We need a floor-standing six-axis robot arm for the integrators who build machine-tending and deburring cells for machine shops. They keep asking for a 70 kg arm that reaches 2,104 mm from the base axis to the wrist centre. Plan on 1,500 a year. The gripper plus workpiece can have its centre of gravity 150 mm in front of the tool face and 100 mm off centre, and they like to hang 10 kg of valves on the elbow. The base should turn at least 330°. I want 160°/s on the three main axes, 230°/s on the wrist axes, and 0.1 mm repeatability.

It goes onto risers our customers already own: four M20 bolts on 380 x 480 mm. The base has to stand within 700 x 600 mm with its sockets, and the arm must stay under 650 kg because of their lifting gear. Tools bolt on to ISO 9409-1-100. It runs from our existing 400 V cabinet. There is chip dust and coolant spray, so IP54. Hoses and cables outside the arm get torn off in machine doors, so I don't want any, but the customer needs two air lines and eight inputs and eight outputs at the elbow.

Integrators compare three quotes, so build cost has to stay below about 16,000 euros. We have lathes, machining centres, gear cutting and grinding, presses, sheet metal, welding and a paint line. Around us there are foundries for iron and light metals, die casters, forges, plastics moulders, heat treaters, board makers and the usual drive and bearing suppliers.

The designer's answer:

**What 70 kg does at full stretch**

I start with the lengths, because they set every torque. J2 sits 150 mm in front of J1, the lower arm is 895 mm, and the wrist centre lies 1,045 mm out and 170 mm up from J3. That gives 150 + 895 + √(1,045² + 170²) = 2,104 mm. The tool face is another 175 mm on, so the load's centre is 1,370 mm out from J3 and at worst 270 mm off its line.

J2's worst case is everything stretched level. The load gives 687 N x (0.895 + 1.396) m = 1,570 N m. For the arm's own weight I estimate 101 kg of lower arm, 77 of elbow, 29 of forearm with the wrist body, and 13 of hand. With the valves that is 9.81 x (101 x 0.4 + 77 x 0.9 + 29 x 1.55 + 13 x 2.0 + 10 x 0.9) = 1,860 N m. J2 must therefore hold about 3,430 N m.

A 36 N m servo motor through 64/28 and a 57:1 reducer gives 36 x 130 x 0.8 = 3,750 N m at stall. Its 90 N m peak gives 9,400, which leaves about 6,000 to accelerate with. A spring balancer would take load off this motor, but the motor can hold the arm without it, and a balancer is cost and another wearing part. A parallel link with J3's motor at the shoulder would lighten the elbow, but it adds a rod and pivots. I leave both out.

J3 holds 687 x 1.396 + 9.81 x (29 x 0.65 + 13 x 1.1) = 1,285 N m. A 15 N m motor through 62/28 and 59:1 gives 1,570. J1 carries no gravity load on a level floor, but it swings the same mass, so it takes J2's motor, reducer ratio and centre gear. Sharing these sizes is the first thing I do for the cost target.

**Cables through the middle**

With nothing allowed outside, the harness must pass through J1, J2 and J3. A motor in line with the axis would block it. So each motor stands beside its axis and drives a centre gear on a hollow cycloidal reducer, with a steel tube of 46 mm bore through the middle. The reducers are bought with their main bearings and must be ordered for the peak torque at each joint. A lip seal runs on a hardened track on each tube and keeps grease away from the cables.

The harness is clamped in base, turret, lower arm and elbow, and twists between clamps: 185° over 1 m at J1, 113° over 0.9 m at J2, 220° over 0.8 m at J3. The worst is 275° a metre, against torsion cable good for 360°. The M40 plugs of the two big motors are 45 mm across and won't pass the 42 mm bushes. Those two leads are drawn down from the turret by their other ends, whose contact modules snap into the base connector from behind.

**Keeping the wrist light and slim**

Motors in the wrist would be simpler to drive. Two small ones weigh 9.6 kg, which at 1.95 m instead of 0.9 m adds about 100 N m at J2, almost a third of its margin. I put all three wrist motors in the elbow, with their weight almost over J3's axis. Each has 4.5 N m and drives a 60/24 spur pair. J4's reducer rolls the whole forearm. J5 is driven by a tube through the forearm, J6 by a bar inside that tube.

J5 gets a bevel pair and a 33:1 reducer at its own joint. J6 goes through a bevel pair, a spur pair down the side of the hand, a second bevel pair and a 25:1 reducer behind the flange. Having the reducers last divides the play of all those teeth by 33 and 25. The price is a long gear train with shims to set.

The load acts √(325² + 100²) = 340 mm from J5, so 234 N m, or about 246 with the hand. J4 sees the same with J5 bent square. Both have 4.5 x 82.5 x 0.8 = 297. J6 needs 69 N m and has 225. The bar's weakest place is the 12.6 mm neck behind its spline: at the 30 N m peak, 16 x 30,000 / (π x 12.6³) = 76 MPa, or some 110 at its fillet, easy for quenched and tempered 42CrMo4, which endures about 280.

**Iron below, aluminium above**

At 1,500 a year the big housings are hollow, curved and full of bosses. Weldments would need many seams and still be machined all over. Die-casting tools for parts this size are hard to pay back. Sand castings with cores suit the volume and the price. They ask for draft, 3 mm of stock on machined faces, and chills or risers at the heavy places.

The 650 kg limit lets me use iron where it is cheap and stiff: cast iron for the base, ductile iron for turret and lower arm. The lower arm is one curved beam on the left, its middle about 170 mm beside the load's plane, so it is twisted as well as bent. I make it a box, about 251 x 116 mm with 10 mm walls, closed but for one access opening in its side. Bending at mid-length is only some 6 MPa (2,250 N m over roughly 380 cm³), and at J2's peak under 25 of the 120 or so that ductile iron endures, so stiffness decides, and aluminium of the same section would bend 2.4 times as far. Elbow, forearm and hand are A356, because J2 lifts them. The wrist body goes back to ductile iron: its neck has to pass between the hand's cheeks and has only 5.5 mm of wall.

Gears and motor pinions are 16MnCr5, hobbed or milled and case-hardened, with plain bores and journals ground. Flat covers are laser-cut steel on NBR gaskets.

The big joints hold by friction. J2's carrier has fourteen M12 screws on a 97 mm radius: 14 x 70 kN x 0.15 x 0.097 m = 14 kN m against the 9.4 peak. J3's fourteen M10 thread into aluminium and get less preload: 14 x 29 x 0.15 x 0.083 = 5.1 against 4.2, which is closer. A torque wrench can leave a quarter less, 3.8, so these threads need steel inserts that let each screw pull 48 kN: 14 x 48 x 0.15 x 0.083 = 8.4. J5's carrier, 10 x 16 x 0.15 x 0.038 = 0.91 against 0.79, and the tool flange, 0.71 against 0.60, could slip with a quarter less, so each has two 8 mm dowels to take the rest.

**Putting it together**

The base goes in a roll-over fixture, since the J1 carrier's screws go in from below. Then come turret, J1 motor, J2 reducer and motor, and the lower arm. The upper arm is built on a bench. J4's twelve carrier screws are reached through the wrist motors' openings and one spare opening, so the motors go in last. The finished wrist plugs into the forearm with both shafts, and the splines find gears that still turn freely. The hand's gear case is centred by its bearing on J5, then drilled, reamed and dowelled in place. Motors, plugs and the harness are serviced behind bolted covers, and the encoder cells change from outside the base.

**Check against the brief**

- Reach 2,104 mm: met.
- 70 kg at the stated offsets, plus 10 kg on the elbow: the motors of J3 to J6 hold it, on calculated stall torque; the bought reducers' ratings are still to be confirmed. J2 isn't shown yet: it has only about 9% over, on estimated weights, so the links must be weighed.
- Base turn: met, 370° against 330°.
- Speed: met by the gearing, 180°/s on J1 to J3 (at most 3,919 of the motors' 4,000 rpm), 260 on J4 and J5, and 370 on J6 moving by itself. To be tested at full load: lifting at full stretch at 160°/s takes 3,430 x 2.8 / 0.8 = 12 kW from J2's motor, which gives 5.5 kW continuously. Its heating over a cycle must be worked out first; if too much, J2 needs a larger motor or the balancer.
- Repeatability 0.1 mm: to be tested.
- Mass: rated at 580 kg against 650; to be weighed with stops and bottom plate.
- Floor space: met, 623 x 536 mm over feet and sockets, of 700 x 600.
- Riser bolts, ISO tool face: met, M20 on 380 x 480 mm and M8 on a 100 mm circle.
- 400 V cabinet: the voltage fits; whether its amplifiers give J1 and J2 60 A each at peak must be asked.
- No cables outside, air and signals at the elbow: met as far as the elbow. There is no way on inside for the gripper's hoses, so I must ask whether they may run outside.
- IP54: to be tested. The base is open below and relies on the floor plate. A customer's riser may be open too, so the base needs a gasketed bottom plate of its own, let into its underside so that the feet still stand on the riser.
- 16,000 euros: not costed; it needs quotes. Shared motors and gears, sand castings and laser-cut covers serve it.

Weak spots still open: J4, J5 and J6 have software limits only, and J5 can drive the hand into the wrist's neck, so it needs a stop too. The controller must keep the forearm off the turret; I must ask whether ours can. The four M6 holes under the gear case leave about 0.35 mm of metal beneath the drill point, so a thin casting will break through there, into open air and not into grease; they must go 1 mm less deep.

The worst: the stops on J1 to J3 are optional, so should the controller fail, a loaded arm could run past its travel and tear its cables. They have to become standard and halt full load at full speed, with a trailing one on J1 to keep its 370°, and they need stouter mounts: J1's motor alone can put 9,400 / 0.275 = 34 kN on a cast-iron post 34 mm thick, which would snap. Within its travel the arm could still swing into someone, so the cell needs its fence all the same.

I have yet to put the stops, the inserts, the bottom plate and the shallower holes into the model that follows, and I won't release it until all four are in.

design.py (build123d, millimetres) builds the pieces and their assembly, and ends with product, the parts list, where each made piece names the folder of its shop programs. Its other words: bodies: what moves as one, the first standing still; joins: how the copies of a body hold; joints: a tree, each at 0 in the pose drawn; couples: gears, screws, belts and cables; cables: drawn only; order: each copy with the way it comes from, and how far; show: about six seconds of the product at work; stands: false if it is held, hung or bolted down; mounted: what a wall, door or bench holds; yearly: how many are made in a year; spec: the ratings, loads, sizes and flows of such a product; drives: what moves each axis; tools: tool points with their payload; tolerances: datums, sizes and fits that matter, by piece. Part 1 of 4:

FILE: design.py
"""Six-axis industrial robot arm: 70 kg at 2,104 mm."""

import math
from bisect import bisect
from collections import defaultdict
from functools import cache
from itertools import accumulate
from typing import NamedTuple

from build123d import *


# ---------------------------------------------------------------- axes
SHOULDER_X, SHOULDER_Z = 150, 565  # J2, from J1 and the floor
ARM = 895  # J2 to J3
RISE = 170  # J3 to the forearm's axis
FOREARM = 1045  # J3 to the wrist centre
HAND = 175  # wrist centre to the flange's face
LEAN, ELEVATION = 24, 16.5

ON_FLOOR = Location()
ON_ARM = Pos(SHOULDER_X, 0, SHOULDER_Z) * Rot(0, -LEAN, 0)
ON_ELBOW = ON_ARM * Pos(0, 0, ARM) * Rot(0, LEAN - ELEVATION, 0)
ON_WRIST = ON_ELBOW * Pos(FOREARM, 0, RISE)

STOCK = 3  # left on castings where they are machined
DRAFT = 1.1  # degrees, on their walls that the pattern forms
SEAM = 2  # gap between two links
GASKET = 1.2

# ---------------------------------------------------------------- skins
# Rows: place along the body, its two widths from and to, fullness (2 an ellipse, 6 nearly square), and the widest line.
TURRET_ROWS = [(276, -194, 194, -194, 194, 2, 0), (296, -186, 184, -186, 174, 2, 0), (318, -203, 183, -190, 125, (2.3, 2.1), 0), (345, -220, 194, -200, 80, (3, 2.4), 0),
               (390, -238, 220, -215, 54, (4, 2.8), 0), (435, -246, 253, -225, 48, (5, 3.2), 0), (480, -247, 290, -225, 47, (5, 3.4), 0), (530, -240, 311, -225, 47, (5, 3.4), 0),
               (570, -228, 315, -225, 47, (5, 3.4), 0), (615, -204, 307, -225, 47, (5, 3.4), 0), (660, -163, 284, -225, 47, (5, 3.4), 0), (700, -98, 244, -215, 46, (5, 3.4), 0),
               (724, -25, 195, -190, 44, (4, 3), 0), (735, 45, 140, -150, 38, 3, 0)]
RING_D, RING_Y = 324, 53  # the J2 ring, and the turret's side of its seam
TURRET_RIM_Y, TURRET_RIM_TILT = -56, 27  # the cover's joint face, at the height of J2
COVER_FACE = (62, 570, 207, 143, 28)  # the turret cover's oval face: x, z, half axes, tilt
COVER_CROWN = [(-258, 0), (-267, 3), (-273, 11), (-279, 40), (-284, 90), (-286, 125)]  # y, and how far the oval is drawn in

ARM_MID = 165
ARM_ROWS = [(0, -150, 150, 70, 194, 4), (90, -200, 130, 70, 202, 4), (170, -230, 82, 80, 214, 4.5), (260, -242, 41, 98, 222, 5), (370, -241, 20, 110, 226, 5.5), (450, -234, 17, 112, 228, 5.5),
            (530, -223, 22, 114, 229, 5.5), (610, -210, 42, 122, 231, 5), (700, -193, 78, 132, 233, 5), (790, -166, 116, 138, 234, 4.5), (850, -141, 128, 140, 233, 4.5), (895, -128, 128, 140, 232, 4.5)]
ELBOW_RING_D, ELBOW_RING_Y = 276, 130  # the J3 ring, and the elbow's side of its seam
SHOULDER_CAP_Y, ELBOW_CAP_Y = 204, 242  # joint faces of the caps on the arm's far side

NOSE_X, NOSE_D = 258, 200  # the J4 seam
ELBOW_SIDE = -135
ELBOW_ROWS = [(-198, -139, 100, -45, 298, (4, 6)), (-120, -141, 104, -55, 299, (4, 6)), (0, -141, 104, -55, 299, (4, 6)), (75, -141, 104, -30, 299, (3.6, 4.5)), (115, -135, 104, 20, 297, (2.9, 2.9)),
              (155, -123, 104, 50, 290, 2.3), (205, -110, 103, 62, 280, 2.05), (NOSE_X + STOCK, -100, 100, 70, 270, 2)]
OVAL_TILT, OVAL_Y = 14, -178  # the barrel's long axis, and its cover's joint face
BARREL_ROWS = [(OVAL_Y - STOCK, -194, 138, -137, 72, 2.25), (-60, -197, 140, -141, 74, 2.25), (50, -197, 143, -146, 76, 2.25), (80, -194, 142, -144, 76, 2.25), (96, -182, 132, -132, 70, 2.25), (103, -166, 118, -117, 60, 2.25)]
OVAL_CROWN = [(-STOCK, -0.3), (7, 1), (15, 5), (24, 15), (30, 28), (33, 50), (34, 75)]  # height over the joint face, and how far the outline is drawn in
REAR_RIM_AT, REAR_RIM_TILT = (-40, 0, 174), 38  # the rear cover's joint face
REAR_CROWN = [(-STOCK, 0, 1.012, 1.003), (30, 1, 0.82, 0.965), (60, -2, 0.64, 0.92), (88, -8, 0.47, 0.86), (108, -13, 0.33, 0.78), (120, -17, 0.21, 0.66), (126, -18, 0.1, 0.45)]  # height, shift, length, width
PANEL_X, PANEL_Y, PANEL_Z, PANEL_W, PANEL_H = 170, -64, -31, 226, 138

FOREARM_END = FOREARM - 190
FOREARM_SKIN = [(NOSE_X + SEAM, 100), (360, 85), (470, 73), (600, 65), (730, 66), (FOREARM_END, 74)]  # x, radius

UPRIGHT = Plane((0, 0, 0), (0, 0, 1), (0, 1, 0))  # rows that climb along z


# ---------------------------------------------------------------- modelling aids
def facing(way, at=(0, 0, 0), x_dir=None):
    """The plane through a point that looks along "+x", "-y", ..."""
    normal = Vector(*(float(way[0] + "1") * (way[1] == axis) for axis in "xyz"))
    return Plane(at, x_dir or ((0, 1, 0) if way[1] == "x" else (1, 0, 0)), normal)


def turned_over(plane):
    return Plane(plane.origin, plane.x_dir, -plane.z_dir)


def beside(plane, x=0, y=0, z=0, spin=0):
    return Plane(plane.location * Pos(x, y, z) * Rot(0, 0, spin))


def polar(r, angle):
    return r * math.cos(math.radians(angle)), r * math.sin(math.radians(angle))


def circle_of(r, count, first=0):
    return [polar(r, first + 360 * k / count) for k in range(count)]


def rod(d, z0, z1, plane=Plane.XY, at=(0, 0)):
    return Solid.make_cylinder(d / 2, abs(z1 - z0), beside(plane, *at, min(z0, z1)))


def cone(d0, d1, z0, z1, plane=Plane.XY, at=(0, 0)):
    return Solid.make_cone(d0 / 2, d1 / 2, z1 - z0, beside(plane, *at, z0))


def block(x0, x1, y0, y1, z0, z1, plane=Plane.XY):
    return Solid.make_box(x1 - x0, y1 - y0, z1 - z0, beside(plane, x0, y0, z0))


def outline(corners):
    """A closed wire through corners (x, y) or (x, y, fillet radius)."""
    points, edges, ends = [Vector(c[0], c[1]) for c in corners], [], []
    for k, corner in enumerate(corners):
        p, r = points[k], corner[2] if len(corner) > 2 else 0
        a, b = (points[k - 1] - p).normalized(), (points[(k + 1) % len(points)] - p).normalized()
        half = math.radians(a.get_angle(b)) / 2
        run = r / math.tan(half)
        ends.append((p + a * run, p + (a + b).normalized() * (r / math.sin(half) - r) if r else None, p + b * run))
    for (start, middle, end), after in zip(ends, ends[1:] + ends[:1]):
        if middle is not None:
            edges.append(Edge.make_three_point_arc(start, middle, end))
        if (after[0] - end).length > 1e-6:
            edges.append(Edge.make_line(end, after[0]))
    return Wire(edges)


def oblong(w, h, r, at=(0, 0)):
    return [(at[0] + i * w / 2, at[1] + j * h / 2, r) for i, j in ((-1, -1), (1, -1), (1, 1), (-1, 1))]


def slab(corners, z0, z1, plane=Plane.XY):
    return Solid.extrude(plane.offset(z0) * Face(corners if isinstance(corners, Wire) else outline(corners)), plane.z_dir * (z1 - z0))


def drawn_back(corners, step):
    """Anticlockwise corners, moved inward."""
    points, out = [Vector(c[0], c[1]) for c in corners], []
    for k, corner in enumerate(corners):
        a, b = (points[k] - points[k - 1]).normalized(), (points[(k + 1) % len(points)] - points[k]).normalized()
        p = points[k] + Vector(-a.Y - b.Y, a.X + b.X) * (step / (1 + a.dot(b)))
        out.append((p.X, p.Y, max(corner[2] - step * math.copysign(1, a.cross(b).Z), 3) if len(corner) > 2 and corner[2] else 0))
    return out


def drafted(corners, z0, z1, degrees=1.5, plane=Plane.XY):
    """A slab that narrows from z0 toward z1; its corners run anticlockwise."""
    top = drawn_back(corners, abs(z1 - z0) * math.tan(math.radians(degrees)))
    return Solid.make_loft([plane.offset(z0) * outline(corners), plane.offset(z1) * outline(top)], ruled=True)


def parted(corners, height, plane=Plane.XY):
    """A slab that narrows both ways from the mould's parting."""
    return drafted(corners, 0, height, DRAFT, plane) + drafted(corners, 0, -height, DRAFT, plane)


def both_sides(half):
    """An outline that is symmetric about y = 0, from its half on the -y side."""
    return half + [(c[0], -c[1], *c[2:]) for c in reversed(half) if c[1]]


def eased(solid, radius):
    """A slab with the edges of its ends rounded."""
    ends = solid.faces().filter_by(GeomType.PLANE).sort_by(lambda face: len(face.edges()))[-2:]
    return solid.fillet(radius, ends.edges())


def chamfered(profile):
    """Corners (radius, z); a third number chamfers that corner."""
    out = []
    for k, corner in enumerate(profile):
        p = Vector(corner[:2])
        ways = [(Vector(profile[i % len(profile)][:2]) - p).normalized() for i in (k - 1, k + 1)]
        out += [(q.X, q.Y) for q in ([p + way * corner[2] for way in ways] if len(corner) > 2 and corner[2] else [p])]
    return out


def half_section(profile):
    """The sketch that is revolved about z."""
    return Plane.XZ * Face(outline(chamfered(profile)))


def spun_round(profile, plane=Plane.XY):
    """A revolved body whose corners (radius, z, fillet) are rounded."""
    return plane * Solid.revolve(Plane.XZ * Face(outline(profile)), 360, Axis.Z)


def spun(profile, plane=Plane.XY):
    return plane * Solid.revolve(half_section(profile), 360, Axis.Z)


def section(x, y0, y1, z0, z1, n, mid, slope):
    """The outline across a lofted body at x. Both halves lean in from the widest line by slope, the draft."""
    y, half, edges = (y0 + y1) / 2, (y1 - y0) / 2, []
    for high, power in zip((z1 - mid, z0 - mid), n):
        lean = min(slope * abs(high), 0.6 * half)
        turns = [k * math.pi / 200 for k in range(201)]
        rise = [abs(math.sin(t)) ** (2 / power) if 0 < k < 200 else 0 for k, t in enumerate(turns)]
        fine = [(y + (half - lean * r) * math.copysign(abs(math.cos(t)) ** (2 / power), math.cos(t)), mid + high * r) for t, r in zip(turns, rise)]
        run = [0, *accumulate(map(math.dist, fine, fine[1:]))]
        spots = [(bisect(run, s := run[-1] * k / 12) - 1, s) for k in range(1, 12)]
        points = [fine[0], *([a + (b - a) * (s - run[i]) / (run[i + 1] - run[i]) for a, b in zip(fine[i], fine[i + 1])] for i, s in spots), fine[-1]]
        ways = [Vector(0, -lean, way * high).normalized() * (run[-1] / 12) for way in (1, -1)]
        edges.append(Edge.make_spline([Vector(x, *p) for p in points], ways, parameters=list(range(13)), scale=False))
    return Wire(edges)


def even(rows, steps, count):
    """Rows of numbers at even steps, on curves that pass through the given ones and never overshoot them: a loft through uneven sections bulges."""
    rates = [[(v - u) / h for u, v in zip(a, b)] for a, b, h in zip(rows, rows[1:], steps)]
    slopes = [rates[0], *([2 * p * q / (p + q) if p * q > 0 else 0 for p, q in zip(a, b)] for a, b in zip(rates, rates[1:])), rates[-1]]
    out = []
    for i in range(count):
        s, k = i * sum(steps) / (count - 1), 0
        while k < len(steps) - 1 and s > steps[k]:
            s, k = s - steps[k], k + 1
        t, h = s / steps[k], steps[k]
        out.append([(1 + 2 * t) * (1 - t) ** 2 * a + t * (1 - t) ** 2 * h * p + t * t * (3 - 2 * t) * b + t * t * (t - 1) * h * q for a, b, p, q in zip(rows[k], rows[k + 1], slopes[k], slopes[k + 1])])
    return out


def body(rows, mid, wall=0, at=Plane.XY, draft=0, count=20):
    """A smooth solid through rows; with wall, the room inside it."""
    slope = lambda k, i: (rows[min(k + 1, len(rows) - 1)][i] - rows[max(k - 1, 0)][i]) / (rows[min(k + 1, len(rows) - 1)][0] - rows[max(k - 1, 0)][0])
    rows = [(r[0], *(r[i] + wall * math.hypot(1, slope(k, i)) * (1 if i % 2 else -1) for i in range(1, 5)), *(r[5] if isinstance(r[5], tuple) else (r[5], r[5]))) for k, r in enumerate(rows)]
    steps = [math.hypot(b[0] - a[0], max(abs(v - u) for u, v in zip(a[1:5], b[1:5]))) for a, b in zip(rows, rows[1:])]
    return Solid.make_loft([at * section(*r[:5], r[5:], mid, math.tan(math.radians(draft))) for r in even(rows, steps, count)])


def loop(points):
    """A smooth closed wire through the points."""
    return Wire([Edge.make_spline([Vector(p) for p in points], periodic=True, parameters=list(range(len(points) + 1)))])


def drawn_in(points, by):
    """An anticlockwise outline of points, moved inward."""
    ways = [(Vector(b) - Vector(a)).normalized() for a, b in zip(points[-1:] + points[:-1], points[1:] + points[:1])]
    return [(p[0] - way.Y * by, p[1] + way.X * by) for p, way in zip(points, ways)]


def rim_of(skin, plane, count=32):
    """Evenly spaced points round the cut of a skin by a plane, anticlockwise in that plane, from its +x side."""
    wire = max((skin & Face.make_rect(2000, 2000, plane)).faces(), key=lambda f: f.area).outer_wire()
    fine = [tuple(plane.to_local_coords(e.position_at(k / 60)))[:2] for e in wire.edges() for k in range(1, 60, 2) if e.length > 1]
    cx, cy = [(min(v) + max(v)) / 2 for v in zip(*fine)]
    fine.sort(key=lambda p: math.atan2(p[1] - cy, p[0] - cx) % math.tau)
    fine.append(fine[0])
    run = [0, *accumulate(map(math.dist, fine, fine[1:]))]
    spots = [(bisect(run, s := run[-1] * k / count) - 1, s) for k in range(count)]
    return [tuple(a + (b - a) * (s - run[i]) / (run[i + 1] - run[i]) for a, b in zip(fine[i], fine[i + 1])) for i, s in spots]


def evened(rings, count):
    steps = [math.dist(tuple(a[0]), tuple(b[0])) + math.dist(tuple(a[len(a) // 4]), tuple(b[len(b) // 4])) for a, b in zip(rings, rings[1:])]
    return [[Vector(*row[i:i + 3]) for i in range(0, len(row), 3)] for row in even([[v for p in ring for v in p] for ring in rings], steps, count)]


def dome(rings):
    """A solid lofted through rings of points."""
    return Solid.make_loft([loop(ring) for ring in rings])


def inner_rings(rings, wall):
    """The rings of the room under a dome, which opens below its joint face."""
    inner = []
    for k, ring in enumerate(rings):
        lower, upper = rings[max(k - 1, 0)], rings[min(k + 1, len(rings) - 1)]
        inner.append([p - (ring[(i + 1) % len(ring)] - ring[i - 1]).cross(upper[i] - lower[i]).normalized() * wall for i, p in enumerate(ring)])
    inner[0] = [p + (q - p) * ((-STOCK - 1 - p.Z) / (q.Z - p.Z)) for p, q in zip(inner[0], inner[1])]
    top = rings[-1]
    inner[-1] = [p - (top[0] - top[len(top) // 2]).cross(top[len(top) // 4] - top[-len(top) // 4]).normalized() * wall for p in top]
    return inner


# ---------------------------------------------------------------- machined features
PITCH = {3: 0.5, 4: 0.7, 5: 0.8, 6: 1, 8: 1.25, 10: 1.5, 12: 1.75, 20: 2.5}
CLEARANCE = {3: 3.4, 4: 4.5, 5: 5.5, 6: 6.6, 8: 9, 10: 11, 12: 13.5, 20: 24}
HEAD = {3: 5.5, 4: 7, 5: 8.5, 6: 10, 8: 13, 10: 16, 12: 18, 20: 30}
HEX_KEY = {3: 2.5, 4: 3, 5: 4, 6: 5, 8: 6, 10: 8, 12: 10, 20: 17}
POINT = 0.3  # a drill's point, over its diameter
LEAD = 0.8  # lead-in chamfer of a seat
SPOT_FACE = 1.5
TIGHT = 0.007  # a press fit's interference, on the radius
SLIP = 0.02  # play of a bearing's outer ring in its bore
FIT, WIDE_FIT = 0.04, 0.08  # comes off a pilot's diameter, and off that of a large reducer


class Seat(NamedTuple):
    """A round cut that stands on its floor. With mouth, it is a fit that has a lead-in at that height."""
    plane: Plane
    d: float
    height: float
    mouth: float = 0

    def tools(self):
        r = self.d / 2
        wall = [(r, self.mouth - LEAD), (r + LEAD, self.mouth), (r + LEAD, self.height)] if self.mouth else [(r, self.height)]
        return [spun([(0, 0), (r, 0), *wall, (0, self.height)], self.plane)]


class Flat(NamedTuple):
    """A face that is milled off within an outline, round an island (x, y, diameter) if it has one."""
    plane: Plane
    corners: list
    height: float = STOCK + 1
    island: tuple = ()

    def tools(self):
        tool = slab(self.corners, 0, self.height, self.plane)
        return [tool - rod(self.island[2], -1, self.height + 1, self.plane, self.island[:2]) if self.island else tool]


class Holes(NamedTuple):
    """Holes that go in at a plane: "drilled", "tapped", "reamed", or "sunk" with a flat floor."""
    plane: Plane
    points: list
    d: float
    depth: float
    kind: str = "drilled"
    above: float = 1

    def drill(self):
        """The drill's diameter, and how deep its full diameter goes."""
        if self.kind == "tapped":
            return round(self.d - PITCH[self.d] + 0.01, 1), self.depth + 2 * PITCH[self.d]
        return (self.d - 0.2, self.depth + 1) if self.kind == "reamed" else (self.d, self.depth)

    def piloted(self):
        """The same holes as the drill leaves them."""
        d, depth = self.drill()
        return self._replace(d=d, depth=depth, kind="drilled")

    def tools(self):
        (d, depth), r = self.drill(), self.d / 2
        floor = [(0, -depth)] if self.kind == "sunk" else [(0, -depth - POINT * d), *([(d / 2, -depth), (d / 2, -self.depth)] if d < self.d else [])]
        tool = spun([*floor, (r, -self.depth), (r, self.above), (0, self.above)])
        return [tool.moved(self.plane.location * Pos(*p)) for p in self.points]

    def threads(self):
        return [{"male": False, "d": self.d, "pitch": PITCH[self.d], "from": self.plane.from_local_coords((*p, 0)), "to": self.plane.from_local_coords((*p, -self.depth))} for p in self.points]


class Screws(NamedTuple):
    """Cap screws whose heads bear on a plane, and that pass through grip before their thread holds."""
    plane: Plane
    points: list
    size: int
    length: int
    grip: float
    locked: bool = False

    def through(self, depth=None):
        return Holes(self.plane, self.points, CLEARANCE[self.size], (depth or self.grip) + 0.5)

    def sunk(self, depth):
        return Holes(self.plane.offset(depth), self.points, HEAD[self.size] + 1, depth, "sunk")

    def tapped(self, depth=None):
        return Holes(self.plane.offset(-self.grip), self.points, self.size, depth or self.length - self.grip + 2 * PITCH[self.size], "tapped")

    def spot_faced(self, d=None):
        return Holes(self.plane.offset(SPOT_FACE), self.points, d or HEAD[self.size] + 2, SPOT_FACE, "sunk", STOCK)


class Dowels(NamedTuple):
    plane: Plane
    points: list
    d: int
    length: int

    def reamed(self):
        return Holes(self.plane, self.points, self.d, self.length / 2, "reamed")

    def slots(self):
        """In a reducer, which its pilot centres: they point at its axis."""
        wide = self.d + FIT / 2
        return [slab(oblong(wide + 1, wide, wide / 2), 0, self.length / 2 + 1, beside(self.plane, x, y, spin=math.degrees(math.atan2(y, x)))) for x, y in self.points]


def zero_mark(plane):
    """A drilled dimple; two of them line up across a seam when the axis is at zero."""
    return Holes(plane, [(0, 0)], 3, 1)


def within(frame, feature):
    """A feature that is given in a frame, in the coordinates that the frame is given in."""
    return feature._replace(plane=Plane(frame.location * feature.plane.location))


def seen_from(frame, feature):
    """A feature in the coordinates of a frame."""
    return feature._replace(plane=Plane(frame.location.inverse() * feature.plane.location))


def looking_up(z):
    return Plane.XY.offset(z)


def looking_down(z):
    return facing("-z", (0, 0, z))


def machined(blank, features):
    with BuildPart() as piece:
        add(blank)
        for feature in features:
            add(feature.tools(), mode=Mode.SUBTRACT, clean=False)
    return piece.part


# ---------------------------------------------------------------- the skins
TURRET_RIM = Plane((0, TURRET_RIM_Y, SHOULDER_Z), (1, 0, 0), (0, *polar(1, 180 - TURRET_RIM_TILT)))
REAR_RIM = Plane(REAR_RIM_AT, (polar(1, REAR_RIM_TILT)[0], 0, polar(1, REAR_RIM_TILT)[1]), (-polar(1, REAR_RIM_TILT)[1], 0, polar(1, REAR_RIM_TILT)[0]))
OVAL_RIM = facing("-y", (0, OVAL_Y, 0))
BARREL = Plane((0, 0, 0), (0, 1, 0), (-polar(1, OVAL_TILT)[1], 0, polar(1, OVAL_TILT)[0]))
BARREL_MID = -32


@cache
def turret_skin():
    return body(TURRET_ROWS, 0, at=UPRIGHT, count=26)


@cache
def turret_rim():
    return rim_of(turret_skin(), TURRET_RIM)


@cache
def turret_cover_rings():
    """In the plane of the cover's joint face."""
    x, z, a, b, tilt = COVER_FACE
    rim = [TURRET_RIM.from_local_coords(p) for p in turret_rim()]
    turns = [math.radians(360 * k / len(rim) - tilt + 4) for k in range(len(rim))]
    face = beside(facing("-y", (x, 0, z)), spin=tilt)
    crown = [[face.from_local_coords(((a - less) * math.cos(t), (b - less) * math.sin(t), -y)) for t in turns] for y, less in COVER_CROWN]
    middle = Vector(x, 0, z)
    swell = lambda p, f: Vector(p.X - middle.X, 0, p.Z - middle.Z).normalized() * (22 * f * (1 - f))
    sides = [[p + (q - p) * f + swell(p, f) for p, q in zip(rim, crown[0])] for f in (0, 0.25, 0.5, 0.7, 0.85, 0.94)]
    rings = [[TURRET_RIM.to_local_coords(p) for p in ring] for ring in sides + crown]
    rings[0] = [p - (q - p) * (STOCK / q.Z) for p, q in zip(rings[0], rings[1])]
    return evened(rings, 22)


@cache
def arm_skin():
    return body(ARM_ROWS, ARM_MID, at=UPRIGHT, draft=1.5)


def mirrored_rows(rows):
    return [(r[0], -r[2], -r[1], *r[3:]) for r in rows]


@cache
def elbow_skin():
    rear = ELBOW_ROWS[0]
    corner = [(rear[0] + dx, rear[1] + less, rear[2] - less, rear[3] + less, rear[4] - less, rear[5]) for dx, less in ((0, 40), (3, 24), (11, 10), (24, 2), (40, 0))]
    return body(corner + ELBOW_ROWS[1:], RISE, count=28) - block(-400, 400, -400, ELBOW_SIDE, -400, 400)


@cache
def barrel_skin():
    return body(mirrored_rows(BARREL_ROWS), BARREL_MID, at=BARREL)


@cache
def rear_rim():
    return rim_of(elbow_skin(), REAR_RIM)


@cache
def rear_cover_rings():
    cx, cy = [(min(v) + max(v)) / 2 for v in zip(*rear_rim())]
    return evened([[(cx + (x - cx) * length + shift, cy + (y - cy) * width, high) for x, y in rear_rim()] for high, shift, length, width in REAR_CROWN], 14)


@cache
def oval_rim():
    return rim_of(barrel_skin(), OVAL_RIM)


@cache
def oval_cover_rings():
    plane, (_, u0, u1, v0, v1, _) = Plane.XY.rotated((0, 0, OVAL_TILT)), BARREL_ROWS[0]
    cu, cv, a, b = (u0 + u1) / 2, (v0 + v1) / 2, (u1 - u0) / 2, (v1 - v0) / 2
    rim = [plane.to_local_coords(Vector(p)) for p in oval_rim()]
    return evened([[plane.from_local_coords((cu + (p.X - cu) * (1 - 1.3 * less / a), cv + (p.Y - cv) * (1 - less / b), high)) for p in rim] for high, less in OVAL_CROWN], 14)


def forearm_section(skin, x0, x1):
    """Half the forearm, from the axis out to a smooth line."""
    line = [Vector(r, 0, x) for x, r in skin]
    return Face(Wire([Edge.make_spline(line), *Wire.make_polygon([line[-1], *([(line[-1].X, 0, x1)] if x1 != line[-1].Z else []), (0, 0, x1), (0, 0, x0), *([(line[0].X, 0, x0)] if x0 != line[0].Z else []), line[0]], close=False).edges()]))


def on_rim(rim, places, inset):
    """Points inside a rim, at places that are counted along its points."""
    line = drawn_in(rim, inset)
    return [tuple(round(a + (b - a) * (k % 1), 1) for a, b in zip(line[int(k)], line[(int(k) + 1) % len(line)])) for k in places]


def flat_loop(points):
    return loop([(*p, 0) for p in points])


# ---------------------------------------------------------------- standard parts
def make_screw(size, length):
    with BuildPart() as screw:
        r, head = size / 2, HEAD[size] / 2
        revolve(half_section([(0, -length), (r, -length, size / 20), (r, 0), (head, 0), (head, size, size / 10), (0, size)]), Axis.Z)
        with BuildSketch(looking_up(size)):
            RegularPolygon(HEX_KEY[size] / 2, 6, major_radius=False)
        extrude(amount=-0.55 * size, mode=Mode.SUBTRACT)
    return screw.part


GREASE_PLUG = 10


def make_plug(size):
    """ISO 4026, as long as it is wide."""
    with BuildPart() as plug:
        revolve(half_section([(0, -size), (size / 2, -size, 1), (size / 2, 0, 0.5), (0, 0)]), Axis.Z)
        with BuildSketch():
            RegularPolygon(size / 4, 6, major_radius=False)
        extrude(amount=-0.4 * size, mode=Mode.SUBTRACT)
    return plug.part


def make_ring(bore, outside, width, edge=0):
    with BuildPart() as ring:
        revolve(half_section([(bore / 2, 0, edge), (outside / 2, 0, edge), (outside / 2, width, edge), (bore / 2, width, edge)]), Axis.Z)
    return ring.part


BEARINGS = {"6804": (20, 32, 7), "6805": (25, 37, 7), "6206": (30, 62, 16), "6908": (40, 62, 12), "6809": (45, 58, 7), "6010": (50, 80, 16), "6813": (65, 85, 10)}


def housed(number):
    """The bore that a bearing slides into; only its inner ring is pressed."""
    return BEARINGS[number][1] + SLIP


def journal(number):
    """The radius that a bearing is pressed onto."""
    return BEARINGS[number][0] / 2 + TIGHT


def make_bearing_ring(number, inner):
    bore, outside, width = BEARINGS[number]
    split, seat, track = bore / 2 + 0.16 * (outside - bore) + (0 if inner else 0.05), (bore if inner else outside) / 2, 0.12 * (outside - bore)
    with BuildPart() as ring:
        revolve(half_section([(seat, 0, 0.5), (split, 0), (split, 0.2 * width), (split + track, width / 2), (split, 0.8 * width), (split, width), (seat, width, 0.5)]), Axis.Z)
    return ring.part


def make_o_ring(bore, cord):
    with BuildPart() as ring:
        Torus((bore + cord) / 2, cord / 2)
    return ring.part


def cord_groove(r, z, cord, fit=FIT):
    """Corners of an O-ring's groove in a spigot, with z rising."""
    floor, half = r + fit / 2 - 0.8 * cord, cord * 2 / 3
    return [(r, z - half), (floor, z - half), (floor, z + half), (r, z + half)]


FACE_CORD, FACE_GROOVE = 2, (2.7, 1.6)  # the O-ring outside a carrier's screws, and its groove's width and depth


def face_groove(r, z):
    """Corners of that groove in a face that looks toward -z, with the radius rising."""
    wide, deep = FACE_GROOVE
    return [(r, z), (r, z + deep), (r + wide, z + deep), (r + wide, z)]


SEAL_OUTSIDE, SEAL_WIDTH, SEAL_LIP = 62, 7, 0.3  # DIN 3760; the lip is drawn that far into its shaft


def make_lip_seal(shaft):
    """Its open side, toward the grease, looks along +z."""
    r, out = shaft / 2, SEAL_OUTSIDE / 2
    with BuildPart() as seal:
        revolve(half_section([(r + 0.6, 0), (out, 0, 0.5), (out, SEAL_WIDTH, 0.5), (out - 1.5, SEAL_WIDTH), (out - 1.5, 1.5), (r + 2, 1.5), (r + 2, 6), (r + 0.6, 6), (r - SEAL_LIP, 5), (r + 0.6, 3)]), Axis.Z)
    return seal.part


def make_end_cap(d, width):
    with BuildPart() as cap:
        revolve(half_section([(0, 0), (d / 2, 0), (d / 2, width, 0.8), (d / 2 - 3, width), (d / 2 - 3, 2), (0, 2)]), Axis.Z)
    return cap.part


def make_dowel(d, length):
    with BuildPart() as dowel:
        revolve(half_section([(0, 0), (d / 2, 0, d / 10), (d / 2, length, d / 10), (0, length)]), Axis.Z)
    return dowel.part


class Key(NamedTuple):
    """DIN 6885 A, with the depth of its seat in the shaft."""
    width: int
    height: int
    length: int
    sunk: float

    def at(self, shaft, z):
        """Where it lies, on the +x side of a shaft along z."""
        return Plane((shaft / 2 - self.sunk, 0, z), (0, 0, 1), (1, 0, 0))

    def seat(self, shaft, z):
        return slab(oblong(self.length + 0.1, self.width, self.width / 2), 0, self.height, self.at(shaft, z))

    def way(self, bore):
        """How far the hub's keyway reaches from the axis."""
        return bore / 2 + self.height - self.sunk + 0.3

    def keyway(self, bore, z0, z1):
        return block(0, self.way(bore), -self.width / 2, self.width / 2, z0, z1)


KEY_6, KEY_6_LONG, KEY_8 = Key(6, 6, 14, 3.5), Key(6, 6, 28, 3.5), Key(8, 7, 22, 4)
# A shaft's end washer bridges its hub's bore under the screw's whole preload. M10 is DIN 6340; M5 and M6 are turned and hardened, since that standard has none so wide
WASHERS = {5: (5.5, 18, 4), 6: (6.6, 22, 5), 10: (10.5, 28, 4)}  # bore, outside, thickness
BONDED_SEAL, HARD_WASHER = (6.7, 10, 1), (8.4, 15, 1.6)  # for M6; ISO 7092 M8
SHIM = 0.5  # as drawn; the thickness is picked to set a bevel pair's backlash and a shaft's end play
SHAFT_SHIM, BORE_SHIM = (15, 21, SHIM), (26, 31.9, SHIM)
EARTH_WASHER = (6.4, 12, 1.6)
END_SCREWS = {5: 16, 6: 20, 10: 25}


def make_key(key):
    with BuildPart() as piece:
        with BuildSketch():
            SlotOverall(key.length, key.width)
        extrude(amount=key.height)
    return piece.part


def end_screw(size, plane):
    """The screw and washer that draw a hub, whose face is the plane, onto a shaft that ends 1 short of it."""
    return Screws(plane.offset(WASHERS[size][2]), [(0, 0)], size, END_SCREWS[size], WASHERS[size][2] + 1, True)


# ---------------------------------------------------------------- gear teeth
PRESSURE_ANGLE = math.radians(20)
BACKLASH = 0.05  # of the module, off each gear's teeth


def involute(angle):
    return math.tan(angle) - angle


def half_tooth(module, teeth, r):
    """Half the angle that a tooth takes up at a radius."""
    base = module * teeth / 2 * math.cos(PRESSURE_ANGLE)
    return (math.pi / 2 - BACKLASH) / teeth + involute(PRESSURE_ANGLE) - involute(math.acos(min(base / r, 1)))


def toothed(module, teeth):
    """The face of a spur gear, with a tooth on +x."""
    pitch, edges = module * teeth / 2, []
    tip, root, form = pitch + module, pitch - 1.25 * module, pitch - 0.85 * module
    for k in range(teeth):
        at = lambda r, angle: Vector(*polar(r, math.degrees(angle) + 360 * k / teeth))
        flank = lambda side, middle: [at(r, middle + side * half_tooth(module, teeth, r)) for r in (form, (form + tip) / 2, tip)]
        rising, falling, following = flank(-1, 0), flank(1, 0), flank(-1, math.tau / teeth)
        gap, half = math.pi / teeth, math.pi / teeth - half_tooth(module, teeth, form)
        floor = [falling[0], at(root + 0.1 * module, gap - 0.68 * half), at(root, gap), at(root + 0.1 * module, gap + 0.68 * half), following[0]]
        edges += [Edge.make_three_point_arc(*rising), Edge.make_three_point_arc(rising[2], at(tip, 0), falling[2]), Edge.make_three_point_arc(*falling), Edge.make_spline(floor)]
    return Face(Wire(edges))


class Spline(NamedTuple):
    """Involute teeth that are hobbed on a shaft's end, with a neck behind them for the hob to run out, and broached in the hub."""
    module: float
    teeth: int
    bore: float
    neck: int  # its length
    play: float  # of a tooth in its gap, half on each flank; it leaves room for what the hub moves in the quench

    def tip(self):
        return tip_radius(self.module, self.teeth)

    def neck_radius(self):
        return round(self.module * (self.teeth / 2 - 1.25) - 0.1, 1)

    def flanks(self, steps=10):
        """Points on each of the hub's flanks, anticlockwise: the shaft's involute, turned away by half the play."""
        inner, outer, turn = self.bore / 2 - 0.03, self.tip() + 0.3 * self.module, self.play / (self.module * self.teeth)
        radii = [inner + (outer - inner) * k / steps for k in range(steps + 1)]
        flank = [(r, math.degrees(half_tooth(self.module, self.teeth, r) + turn)) for r in radii]
        return [[polar(r, 360 * k / self.teeth + side * half) for r, half in flank[::-side]] for k in range(self.teeth) for side in (-1, 1)]

    def hub(self):
        """The broach's outline."""
        flanks = self.flanks()
        return Wire([edge for flank, following in zip(flanks, flanks[1:] + flanks[:1]) for edge in (Edge.make_spline([Vector(p) for p in flank]), Edge.make_line(flank[-1], following[0]))])


BAR_SPLINE, TUBE_SPLINE = Spline(0.5, 28, 13.2, 9, 0.06), Spline(1, 28, 26.4, 12, 0.08)
TOOTH_END = 0.8  # chamfer on teeth that slide into mesh


class Gear(NamedTuple):
    """A spur gear: its blank, where its teeth lie, the diameters that are ground (d, from, to, inside), and its keyway (key, bore) or spline."""
    module: float
    teeth: int
    z0: float
    z1: float
    profile: list
    ground: list
    keyed: tuple = ()
    holes: tuple = ()
    spline: Spline = None


def tip_radius(module, teeth):
    return module * (teeth / 2 + 1)


def over_teeth(profile, tips):
    """A blank that stands a little proud where teeth give it its diameter."""
    return [(r + 0.5, z, *(c + 0.5 for c in chamfer)) if r in tips else (r, z, *chamfer) for r, z, *chamfer in profile]


def make_gear(gear):
    ends = [corner[1] for corner in gear.profile]
    with BuildPart() as piece:
        revolve(half_section(over_teeth(gear.profile, [tip_radius(gear.module, gear.teeth)])), Axis.Z)
        extrude(looking_up(min(ends) - 1) * toothed(gear.module, gear.teeth), max(ends) - min(ends) + 2, dir=(0, 0, 1), mode=Mode.INTERSECT)
        if gear.keyed:
            add(gear.keyed[0].keyway(gear.keyed[1], min(ends), max(ends)), mode=Mode.SUBTRACT)
        if gear.spline:
            add(slab(gear.spline.hub(), min(ends) - 1, max(ends) + 1), mode=Mode.SUBTRACT)
        for holes in gear.holes:
            add(holes.tools(), mode=Mode.SUBTRACT)
    return piece.part


def pinion(module, teeth, z0, z1, hub, motor, bearing_z=None):
    """A motor's input gear: keyed on the shaft, and drawn on by a screw that lies in its counterbore. A long one runs in a 6010 behind its teeth."""
    tip, bore, start, well = tip_radius(module, teeth), motor.shaft / 2, motor.shoulder, WASHERS[motor.end_screw][1] / 2 + 1
    web = start + motor.shaft_length + 1
    stalk, ground = [(hub / 2, z0)], [(motor.shaft, start, web, True)]
    if bearing_z:
        r, shoulder = journal("6010"), bearing_z + BEARINGS["6010"][2]
        stalk = [(hub / 2, bearing_z - 1), (r, bearing_z - 1, 1), (r, shoulder), (r + 3, shoulder), (r + 3, z0)]
        ground.append((2 * r, bearing_z - 1, shoulder, False))
    front = [(well, z1, 0.5), (well, web)] if z1 > web else [(hub / 2, z1), (hub / 2, web, 0.5)]
    return Gear(module, teeth, z0, z1, [(bore, start, 0.5), (hub / 2, start, 0.5), *stalk, (tip, z0), (tip, z1, TOOTH_END), *front, (bore, web)], ground, (motor.key, motor.shaft))


def meshed(driver, driver_teeth, frame, teeth, contact):
    """The frame of a gear, turned so that its teeth fall into the driver's gaps at the point of contact."""
    first, second = [math.degrees(math.atan2(p.Y, p.X)) for p in (driver.to_local_coords(Vector(contact)), frame.to_local_coords(Vector(contact)))]
    return beside(frame, spin=(second - (180 - first * driver_teeth) / teeth) % (360 / teeth))


# ---------------------------------------------------------------- servo motors, with z = 0 at the flange and the shaft toward +z
class Plug(NamedTuple):
    """A keyed round plug with its coupling nut."""
    d: int
    pitch: float
    length: int
    grams: int
    poles: str


ENCODER_PLUG = Plug(12, 1, 26, 15, "8 poles, 30 V 2 A")


class Motor(NamedTuple):
    name: str
    square: int
    corner: int
    flange: int
    ends: tuple  # of the stator's housing, the brake and the encoder
    rotor: int
    pilot: int
    shoulder: int
    shaft: int
    shaft_length: int
    key: Key
    end_screw: int
    bolt_circle: int
    bolt: tuple
    grams: tuple  # stator, rotor, brake, encoder
    torque: float
    peak: float
    plug: Plug

    def screws(self):
        return Screws(looking_down(-self.flange), circle_of(self.bolt_circle / 2, 4, 45), *self.bolt, self.flange)

    def hub_face(self):
        return looking_up(self.shoulder + self.shaft_length + 1)

    def flange_outline(self, more=0):
        half = self.square / 2 + more
        cut = math.sqrt((self.corner + more) ** 2 - half ** 2)
        return [p for a in range(0, 360, 90) for p in (tuple(Vector(half, -cut).rotate(Axis.Z, a))[:2], tuple(Vector(half, cut).rotate(Axis.Z, a))[:2])]

    def sockets(self):
        """Where the power plug and the encoder's plug are screwed on; neither fits the other's socket."""
        body, brake, encoder = self.ends
        if self.square < 100:
            return [(facing("-z", (13, 0, -encoder)), self.plug), (facing("-z", (-13, 0, -encoder)), ENCODER_PLUG)]
        return [(facing("+x", (self.square / 2, 0, 22 - body)), self.plug), (facing("+x", (0.36 * self.square, 0, -(brake + encoder) / 2)), ENCODER_PLUG)]


# All are wound for 1.5 N m an ampere, which makes 355 V at the 3,900 rpm of the axes' top speed. The watts are what they give for good; a move's start draws more.
LARGE = Motor("AC servo motor 5.5 kW, 36 N m at stall, peak 90 N m, 4000 rpm, 400 V 24 A, with spring brake 24 V 40 N m and absolute encoder", 144, 88, 14, (156, 192, 226), 94, 80, 10, 24, 27, KEY_8, 10, 156, (10, 25),
              (15500, 6500, 3400, 600), 36, 90, Plug(40, 1.5, 40, 190, "6 poles, 630 V 75 A"))
MEDIUM = Motor("AC servo motor 2.5 kW, 15 N m at stall, peak 40 N m, 4000 rpm, 400 V 10 A, with spring brake 24 V 18 N m and absolute encoder", 120, 76, 12, (140, 176, 208), 72, 80, 10, 24, 27, KEY_8, 10, 135, (8, 25),
               (8200, 3200, 2100, 500), 15, 40, Plug(23, 1, 26, 55, "6 poles, 630 V 30 A"))
SMALL = Motor("AC servo motor 1 kW, 4.5 N m at stall, peak 12 N m, 4000 rpm, 400 V 3 A, with spring brake 24 V 6 N m and absolute encoder", 80, 52, 9, (112, 140, 165), 44, 50, 7, 19, 35, KEY_6_LONG, 6, 90, (6, 20),
              (2800, 950, 750, 300), 4.5, 12, Plug(17, 1, 26, 25, "7 poles, 630 V 14 A"))
SOCKET_LENGTH = 8


def socket_thread(plane, plug, male=True):
    return {"male": male, "d": plug.d, "pitch": plug.pitch, "from": plane.origin, "to": plane.offset(SOCKET_LENGTH).origin}


def pilot_cord(motor):
    return 2.5 if motor.pilot > 60 else 1.5


def make_stator(motor):
    body, pilot, cord = motor.ends[0], motor.pilot / 2, pilot_cord(motor)
    lip, flats = motor.shoulder - 1, motor.bolt_circle - HEAD[motor.bolt[0]] - 2
    with BuildPart() as stator:
        add(slab(motor.flange_outline(), -motor.flange, 0))
        with BuildSketch(looking_up(-body)):
            Rectangle(motor.square, motor.square)
            Rectangle(flats, flats, rotation=45, mode=Mode.INTERSECT)
        extrude(amount=body - motor.flange)
        revolve(half_section([(0, 0), (pilot - FIT / 2, 0), *cord_groove(pilot - FIT / 2, lip / 2, cord), (pilot - FIT / 2, lip, 0.5), (0, lip)]), Axis.Z)
        add([rod(plug.d, -3, SOCKET_LENGTH, plane) for plane, plug in motor.sockets()[:motor.square >= 100]] or [rod(motor.pilot, -1, 0)])
        add([rod(motor.rotor + 1.2, 8 - body, -motor.flange), rod(motor.shaft + 6.1, -body, lip)], mode=Mode.SUBTRACT)
        add(motor.screws().through().tools(), mode=Mode.SUBTRACT)
    return stator.part


def make_rotor(motor):
    (body, brake, _), neck, end = motor.ends, motor.shaft / 2 + 3, motor.shoulder + motor.shaft_length
    with BuildPart() as rotor:
        revolve(half_section([(0, -brake), (neck, -brake), (neck, 8.2 - body), (motor.rotor / 2, 8.2 - body), (motor.rotor / 2, -motor.flange - 0.2), (neck, -motor.flange - 0.2),
                              (neck, motor.shoulder), (motor.shaft / 2, motor.shoulder), (motor.shaft / 2, end, 0.5), (0, end)]), Axis.Z)
        add(motor.key.seat(motor.shaft, motor.shoulder + motor.shaft_length / 2), mode=Mode.SUBTRACT)
        add(end_screw(motor.end_screw, motor.hub_face()).tapped().tools(), mode=Mode.SUBTRACT)
    return rotor.part


def make_brake(motor):
    with BuildPart() as brake:
        r = 0.43 * motor.square
        revolve(half_section([(motor.shaft / 2 + 3.5, -motor.ends[1]), (r, -motor.ends[1], 2), (r, -motor.ends[0]), (motor.shaft / 2 + 3.5, -motor.ends[0])]), Axis.Z)
    return brake.part


def make_encoder(motor):
    with BuildPart() as encoder:
        r, (_, start, end) = 0.36 * motor.square, motor.ends
        revolve(half_section([(0, -end), (r, -end, 3), (r, -start), (r - 6, -start), (r - 6, -start - 3), (0, -start - 3)]), Axis.Z)
        add([rod(plug.d, -3, SOCKET_LENGTH, plane) for plane, plug in motor.sockets()[motor.square >= 100:]])
    return encoder.part


def make_motor_plug(plug):
    r = plug.d / 2
    with BuildPart() as piece:
        revolve(half_section([(r, 1), (r + 2.5, 1), (r + 2.5, 14, 0.5), (r, 14), (r - 2, plug.length), (0, plug.length), (0, SOCKET_LENGTH), (r, SOCKET_LENGTH)]), Axis.Z)
    return piece.part


# ---------------------------------------------------------------- the hollow joints J1 to J3
# In a joint's frame z = 0 is the face of the reducer's carrier, the motor lies toward -z and +x, and the case drives the link toward +z.
CHAMBER, MOTOR_SEAT, MOTOR_PAD = 46, 66, 19  # depth of the gear chamber and of the motor's face, and the thickness behind that face
GEAR_Z0, GEAR_Z1, SLEEVE_END = -39, -17, -20
GEAR_BEARING_Z, SLEEVE_D, SLEEVE_BORE = -54, 100, 56
TUBE_D, TUBE_BORE, TUBE_FLANGE, TUBE_SEAL_Z, TUBE_WAY = 52, 46, 5, -62.5, 55
SPIGOT, CASE_WALL = 12, 10  # the spigot finds its bore before the centre gear's bearing meets its seat
KEY_HOLE_CAP = (19, 6)  # shuts each hole in the case's end wall, once the screw under it is tight
GEAR_SCREWS = Screws(looking_down(GEAR_Z0 + 7), circle_of(42, 6), 6, 25, SLEEVE_END - GEAR_Z0 - 7, True)


class Hollow(NamedTuple):
    name: str
    frame: Plane
    motor: Motor
    motor_spin: float
    lift: int  # how much further out the motor stands
    module: float
    gear_teeth: int
    pinion_teeth: int
    ratio: int
    chamber: int
    length: int
    carrier: int
    carrier_bolts: tuple  # radius, size, length
    case: list
    case_screws: Screws
    grams: tuple  # case, carrier, input
    ports: tuple  # angles of the grease ports in the chamber's floor

    def centres(self):
        return self.module * (self.gear_teeth + self.pinion_teeth) / 2

    def motor_frame(self):
        return beside(Plane.XY, self.centres(), 0, -MOTOR_SEAT - self.lift, self.motor_spin)

    def carrier_screws(self):
        r, size, length = self.carrier_bolts
        grip = self.length - CASE_WALL - size - 1
        return Screws(looking_up(grip), circle_of(r, 16, 11.25)[1:-1], size, length, grip)

    def port_holes(self):
        r = (BEARINGS["6813"][1] + self.chamber) / 4
        return Holes(looking_up(-CHAMBER), [polar(r, angle) for angle in self.ports], GREASE_PLUG, MOTOR_SEAT - CHAMBER + 3, "tapped")

    def carrier_groove(self):
        """The inner radius of the O-ring's groove."""
        r, size, _ = self.carrier_bolts
        return r + (CLEARANCE[size] + 3.5) / 2

    def carrier_dowel(self):
        return Dowels(Plane.XY, [(-self.carrier_bolts[0], 0)], 10, 20)

    def case_dowel(self):
        """Half way between two of the case's screws."""
        (x, y), screws = self.case_screws.points[0], len(self.case_screws.points)
        return Dowels(looking_down(self.case[4][1]), [polar(math.hypot(x, y), math.degrees(math.atan2(y, x)) + 180 - 180 / screws)], 10, 20)

    def pinion_bearing(self):
        """Where it stands, from the motor's flange; only a motor that stands far out has one."""
        return MOTOR_SEAT + self.lift - CHAMBER - BEARINGS["6010"][2] if self.lift > BEARINGS["6010"][2] else None

    def pilot_bore(self):
        """Diameter and depth; the pinion's bearing lies in the same bore as the motor's pilot."""
        return (housed("6010"), self.pinion_bearing() + BEARINGS["6010"][2] + 2) if self.pinion_bearing() else (self.motor.pilot, 13)

    def tube_ring(self):
        """Where the cable tube is sealed in the reducer's end wall, with which it turns."""
        return self.length - CASE_WALL / 2

    def tube_screws(self):
        return Screws(looking_up(self.length + TUBE_FLANGE), circle_of(34, 4, 45), 5, 12, TUBE_FLANGE, True)

    def gear(self):
        tip, hub, bore = tip_radius(self.module, self.gear_teeth), journal("6813"), SLEEVE_BORE / 2
        profile = [(bore, GEAR_BEARING_Z + 0.5, 0.5), (hub, GEAR_BEARING_Z + 0.5, 0.5), (hub, GEAR_BEARING_Z + 10), (hub + 3, GEAR_BEARING_Z + 10), (hub + 3, GEAR_Z0), (tip, GEAR_Z0, TOOTH_END), (tip, GEAR_Z1),
                   (SLEEVE_D / 2, GEAR_Z1, 0.5), (SLEEVE_D / 2, SLEEVE_END), (bore, SLEEVE_END, 0.5)]
        ground = [(2 * hub, GEAR_BEARING_Z + 0.5, GEAR_BEARING_Z + 10, False), (SLEEVE_D, SLEEVE_END, GEAR_Z1, True)]
        return Gear(self.module, self.gear_teeth, GEAR_Z0, GEAR_Z1, profile, ground, holes=(GEAR_SCREWS.through(), GEAR_SCREWS.sunk(7)))

    def pinion(self):
        seat = MOTOR_SEAT + self.lift
        return pinion(self.module, self.pinion_teeth, seat + GEAR_Z0 - 2, seat + GEAR_Z1 + 2, 46, self.motor, self.pinion_bearing())

    def boss(self):
        """What the motor's link carries round the gear chamber, as cast."""
        r, bolts, seat = self.chamber / 2, self.carrier_bolts[0], -MOTOR_SEAT - self.lift
        return [self.frame * shape for shape in (
            spun_round([(0, -MOTOR_SEAT), (r + 11, -MOTOR_SEAT, 10), (r + 11, -44), (bolts + 12, -34, 6), (bolts + 12, -5), (0, -5)]),
            rod(self.motor.pilot + 22, seat + 4, -7, at=(self.centres(), 0)),
            slab([(*p, 6) for p in self.motor.flange_outline()], -STOCK, MOTOR_PAD, self.motor_frame()))]

    def cored(self):
        seat, pilot = -MOTOR_SEAT - self.lift, self.motor.pilot / 2
        bored = seat + self.pilot_bore()[1] - 1
        return [self.frame * shape for shape in (
            spun_round([(0, -MOTOR_SEAT - 2), (TUBE_WAY / 2 - STOCK, -MOTOR_SEAT - 2), (TUBE_WAY / 2 - STOCK, STOCK - CHAMBER), (self.chamber / 2 - STOCK, STOCK - CHAMBER, 3), (self.chamber / 2 - STOCK, 20), (0, 20)]),
            spun([(0, seat - STOCK - 1), (pilot - STOCK, seat - STOCK - 1), (pilot - STOCK, bored), (pilot + 1, bored), (pilot + 1, GEAR_Z1 + 5, 2), (0, GEAR_Z1 + 5)], beside(Plane.XY, self.centres())))]

    def cuts(self, face):
        """The seats and holes in the motor's link; the carrier's face is turned out to that diameter."""
        seat, (pilot, deep), floor = -MOTOR_SEAT - self.lift, self.pilot_bore(), GEAR_BEARING_Z - 0.5  # the outer ring floats
        return [within(self.frame, feature) for feature in (
            Seat(looking_up(0), face, 30),
            Seat(looking_up(-CHAMBER), self.chamber, CHAMBER + 1, CHAMBER),
            Seat(looking_up(floor), housed("6813"), 1 - CHAMBER - floor, -CHAMBER - floor),
            Seat(looking_up(TUBE_SEAL_Z + SEAL_WIDTH), 78, 2),
            Seat(looking_up(TUBE_SEAL_Z), SEAL_OUTSIDE, SEAL_WIDTH + 1, SEAL_WIDTH),
            Seat(looking_up(-MOTOR_SEAT - STOCK - 1), TUBE_WAY, 9),
            self.carrier_screws().tapped(), self.carrier_dowel().reamed(), self.port_holes(),
            Flat(turned_over(self.motor_frame()), oblong(self.motor.square + 9, self.motor.square + 9, 31.5), 8),
            Seat(facing("-z", (self.centres(), 0, seat + deep)), pilot, deep + 1, deep),
            within(self.motor_frame(), self.motor.screws().tapped()))]


J1_Z, J2_Y, J3_Y = 226, 45, 105  # the carriers' faces
J1_SEAT, J1_RING_D, J1_PILOT = 175, 336, 280  # the base's seat for the J1 reducer
J2_WEB, J2_PILOT, J2_CASE = (121, 143), 238, 286  # the arm's inner flanges
J3_WEB, J3_PILOT, J3_CASE = (163, 183), 202, 242

def case_profile(carrier, lip, flange, z0, z1, pilot, length):
    return [(carrier / 2 + 0.3, 3), (lip / 2, 3, 1), (lip / 2, z0), (flange / 2, z0, 1), (flange / 2, z1, 1), (pilot / 2 - WIDE_FIT / 2, z1), (pilot / 2 - WIDE_FIT / 2, length, 1),
            (TUBE_D / 2, length, 0.5), (TUBE_D / 2, length - CASE_WALL + 0.3), (carrier / 2 + 0.3, length - CASE_WALL + 0.3)]


def out_of_axis(angle):
    return polar(1, angle)[0], 0, polar(1, angle)[1]


J1 = Hollow("J1", Plane((0, 0, J1_Z), (*polar(1, 210), 0), (0, 0, -1)), LARGE, -60, 52, 2.5, 64, 28, 57, 172, 100, 250, (97, 12, 100),
            case_profile(250, 290, J1_RING_D, 18, J1_Z - J1_SEAT, J1_PILOT, 100), Screws(looking_down(18), circle_of(156, 16, 15), 12, 55, J1_Z - J1_SEAT - 18), (25000, 26000, 2500), (190, 290))
J2 = Hollow("J2", Plane((SHOULDER_X, J2_Y, SHOULDER_Z), out_of_axis(210), (0, 1, 0)), LARGE, 105, 4, 2.5, 64, 28, 57, 172, 100, 222, (97, 12, 100),
            case_profile(222, J2_PILOT, J2_CASE, 14, J2_WEB[0] - J2_Y, J2_PILOT, 100), Screws(looking_up(J2_WEB[1] - J2_Y), circle_of(131, 16, 11.25), 12, 45, J2_WEB[1] - J2_WEB[0]), (20000, 20000, 2500), (240,))
J3 = Hollow("J3", Plane((0, J3_Y, 0), out_of_axis(215), (0, 1, 0)), MEDIUM, 190, 4, 2, 62, 28, 59, 136, 80, 190, (83, 10, 80),
            case_profile(190, J3_PILOT, J3_CASE, 12, J3_WEB[0] - J3_Y, J3_PILOT, 80), Screws(looking_up(J3_WEB[1] - J3_Y), circle_of(111, 16, 11.25), 10, 40, J3_WEB[1] - J3_WEB[0]), (11500, 10500, 2000), (115,))
J2_ON_ARM, J3_ON_ARM = facing("+y", (0, J2_Y, 0)), facing("+y", (0, J3_Y, ARM))


def make_reducer_case(joint, turn):
    """Its end wall has a hole over each of the carrier's screws, when the carrier is turned by that angle."""
    screws = joint.carrier_screws()
    with BuildPart() as case:
        revolve(half_section(joint.case), Axis.Z)
        add((joint.case_screws.through() if joint is J1 else joint.case_screws.tapped()).tools() + joint.tube_screws().tapped(CASE_WALL).tools(), mode=Mode.SUBTRACT)
        add([rod(KEY_HOLE_CAP[0], screws.grip, joint.length, beside(Plane.XY, spin=turn), p) for p in screws.points] + joint.case_dowel().slots(), mode=Mode.SUBTRACT)
    return case.part


def make_reducer_carrier(joint):
    r, pilot, room, end, screws = joint.carrier / 2, joint.chamber / 2 - WIDE_FIT / 2, SLEEVE_D / 2 + 0.3, joint.length - CASE_WALL, joint.carrier_screws()
    with BuildPart() as carrier:
        revolve(half_section([(room, -SPIGOT), (pilot, -SPIGOT, 1), (pilot, 0), *face_groove(joint.carrier_groove(), 0), (r, 0, 0.5), (r, end, 1), (room, end)]), Axis.Z)
        add([rod(CLEARANCE[screws.size], 0, end, at=p) for p in screws.points] + joint.carrier_dowel().slots(), mode=Mode.SUBTRACT)
        add(screws.sunk(screws.size + 1).tools(), mode=Mode.SUBTRACT)
    return carrier.part


def make_reducer_input(joint):
    with BuildPart() as sleeve:
        r, end = SLEEVE_D / 2 - FIT / 2, joint.length - CASE_WALL
        revolve(half_section([(SLEEVE_BORE / 2, SLEEVE_END), (r, SLEEVE_END, 0.8), (r, end), (SLEEVE_BORE / 2, end)]), Axis.Z)
        add(GEAR_SCREWS.tapped().tools(), mode=Mode.SUBTRACT)
    return sleeve.part


TUBE_GROOVE = (TUBE_D / 2 - 1.2, 2)  # for a 1.5 cord: radius, width
TUBE_TRACK = (TUBE_D - FIT, -MOTOR_SEAT + 2.5, -MOTOR_SEAT + 20)  # hardened and ground for the lip seal: diameter, from, to
BUSH_BORE = 42


def cable_tube_profile(joint):
    r, bore = TUBE_TRACK[0] / 2, TUBE_BORE / 2
    return [(bore, -MOTOR_SEAT, 0.5), (r - 0.9, -MOTOR_SEAT), (r, TUBE_TRACK[1]), (r, joint.length), (41, joint.length, 0.5), (41, joint.length + TUBE_FLANGE, 0.5), (bore, joint.length + TUBE_FLANGE, 0.5)]


def make_cable_tube(joint):
    with BuildPart() as tube:
        revolve(half_section(cable_tube_profile(joint)), Axis.Z)
        r, width = TUBE_GROOVE
        revolve(half_section(oblong(r, width, 0, (1.5 * r, joint.tube_ring()))), Axis.Z, mode=Mode.SUBTRACT)
        add(joint.tube_screws().through().tools(), mode=Mode.SUBTRACT)
    return tube.part


def make_tube_bush():
    """It rounds the tube's mouth, and keeps the harness off the steel."""
    bore, r = BUSH_BORE / 2, TUBE_BORE / 2 + 0.03
    with BuildPart() as bush:
        revolve(Plane.XZ * Face(outline([(bore, -12, 1), (r - 0.5, -12), (r, -10), (r, 0), (r + 2, 0), (r + 2, 3), (bore, 3, 3)])), Axis.Z)
    return bush.part


# ---------------------------------------------------------------- the wrist drives in the elbow, in a frame along the forearm with z = x
ALONG = facing("+x", (0, 0, RISE))
WRIST_MOTOR_X, GEAR_WALL_X = 85, 101
J4_WEB, J4_PILOT, J4_BORE = (172, 195), 100, 188
WRIST_MODULE, WRIST_GEAR_TEETH, WRIST_PINION_TEETH = 1.5, 60, 24
WRIST_CENTRES = WRIST_MODULE * (WRIST_GEAR_TEETH + WRIST_PINION_TEETH) / 2
WRIST_MOTOR_ANGLES = {"J4": 66, "J5": 156, "J6": 252}
SPARE_ANGLE, SPARE_D = 339, 47  # a fourth opening, for the key that reaches the J4 screws
WRIST_GEAR_X, WRIST_FACE = {"J4": 140, "J5": 120, "J6": 104}, 12
WRIST_RATIOS = {"J4": 33, "J5": 33, "J6": 25}
DRIVE_TUBE_STOCK, DRIVE_TUBE_NOSE, DRIVE_TUBE_BORE, DRIVE_BAR_D = 32, 29, 20, 17
J4_SLEEVE_D, J4_SLEEVE_BORE, J4_SLEEVE = 48, 37, (149, 170)
J4_CASE_PILOT, J4_CASE_RING_X = 148, NOSE_X + SEAM + 2.5
J4_CARRIER_SCREWS = Screws(looking_down(J4_WEB[0]), [polar(WRIST_CENTRES, -a - b) for a in (*WRIST_MOTOR_ANGLES.values(), SPARE_ANGLE) for b in (-14, 0, 14)], 8, 40, J4_WEB[1] - J4_WEB[0])
J4_CASE_SCREWS = Screws(looking_down(NOSE_X + SEAM - 20), circle_of(84, 12, 15), 8, 35, 20)
J4_CARRIER_DOWEL, J4_CASE_DOWEL = Dowels(looking_up(J4_WEB[1]), [polar(WRIST_CENTRES, 111)], 8, 16), Dowels(looking_down(NOSE_X + SEAM), [(84, 0)], 8, 16)
J4_GROOVE, J4_FOOT = 70, 6  # the O-ring's groove lies in the carrier's foot


def wrist_pinion(axis):
    z0 = WRIST_GEAR_X[axis] - WRIST_MOTOR_X - 1
    return pinion(WRIST_MODULE, WRIST_PINION_TEETH, z0, z0 + WRIST_FACE + 2, 31, SMALL)


def wrist_gear(axis):
    """The three gears nest: J6 runs in the wall and in J5, which runs in J4, which sits on the reducer's input."""
    tip, (x4, x5, x6), z0 = tip_radius(WRIST_MODULE, WRIST_GEAR_TEETH), WRIST_GEAR_X.values(), WRIST_GEAR_X[axis]
    rim = [(tip, z0, TOOTH_END), (tip, z0 + WRIST_FACE)]
    small_in, small_out, large_in, large_out = journal("6805"), housed("6805") / 2, journal("6809"), housed("6809") / 2
    mouth = 1.5  # catches the nose of the shaft that is plugged in
    if axis == "J6":
        start, end, bore = GEAR_WALL_X - 7, x5 + 7, BAR_SPLINE.bore / 2
        profile = [(bore, start, 0.5), (small_in, start, 0.5), (small_in, GEAR_WALL_X), (14.2, GEAR_WALL_X), (14.2, z0), *rim, (14.2, z0 + WRIST_FACE), (14.2, x5), (small_in, x5), (small_in, end, 0.5), (bore, end, mouth)]
        return Gear(WRIST_MODULE, WRIST_GEAR_TEETH, z0, z0 + WRIST_FACE, profile, [(2 * small_in, start, GEAR_WALL_X, False), (2 * small_in, x5, end, False)], spline=BAR_SPLINE)
    if axis == "J5":
        bore, end = TUBE_SPLINE.bore / 2, x4 + 7
        profile = [(small_out, z0, 0.5), *rim, (24.4, z0 + WRIST_FACE), (24.4, x4), (large_in, x4), (large_in, end, 0.5), (bore, end, mouth), (bore, z0 + 8), (16.5, z0 + 8), (16.5, z0 + 7), (small_out, z0 + 7)]
        return Gear(WRIST_MODULE, WRIST_GEAR_TEETH, z0, z0 + WRIST_FACE, profile, [(2 * small_out, z0, z0 + 7, True), (2 * large_in, x4, end, False)], spline=TUBE_SPLINE)
    bore, end, floor = J4_SLEEVE_D / 2 - TIGHT, J4_SLEEVE[1], z0 + 7.5  # this seat is 0.5 deeper than its bearing, and takes up the nest's tolerances before the ring is bonded
    profile = [(large_out, z0, 0.5), *rim, (33, z0 + WRIST_FACE), (33, end, 0.5), (bore, end, 0.5), (bore, floor + 0.5), (26.5, floor + 0.5), (26.5, floor), (large_out, floor)]
    return Gear(WRIST_MODULE, WRIST_GEAR_TEETH, z0, z0 + WRIST_FACE, profile, [(2 * bore, z0 + 8, end, True), (2 * large_out, z0, floor, True)], (KEY_6, J4_SLEEVE_D))


def make_j4_carrier():
    x, pilot = J4_WEB[1], J4_PILOT / 2 - WIDE_FIT / 2
    with BuildPart() as carrier:
        revolve(half_section([(28.3, x - SPIGOT), (pilot, x - SPIGOT, 1), (pilot, x), *face_groove(J4_GROOVE, x), (76, x, 0.5), (76, x + J4_FOOT), (71, x + J4_FOOT), (71, NOSE_X - 3), (28.3, NOSE_X - 3)]), Axis.Z)
        add(J4_CARRIER_SCREWS.tapped().tools() + J4_CARRIER_DOWEL.slots(), mode=Mode.SUBTRACT)
    return carrier.part
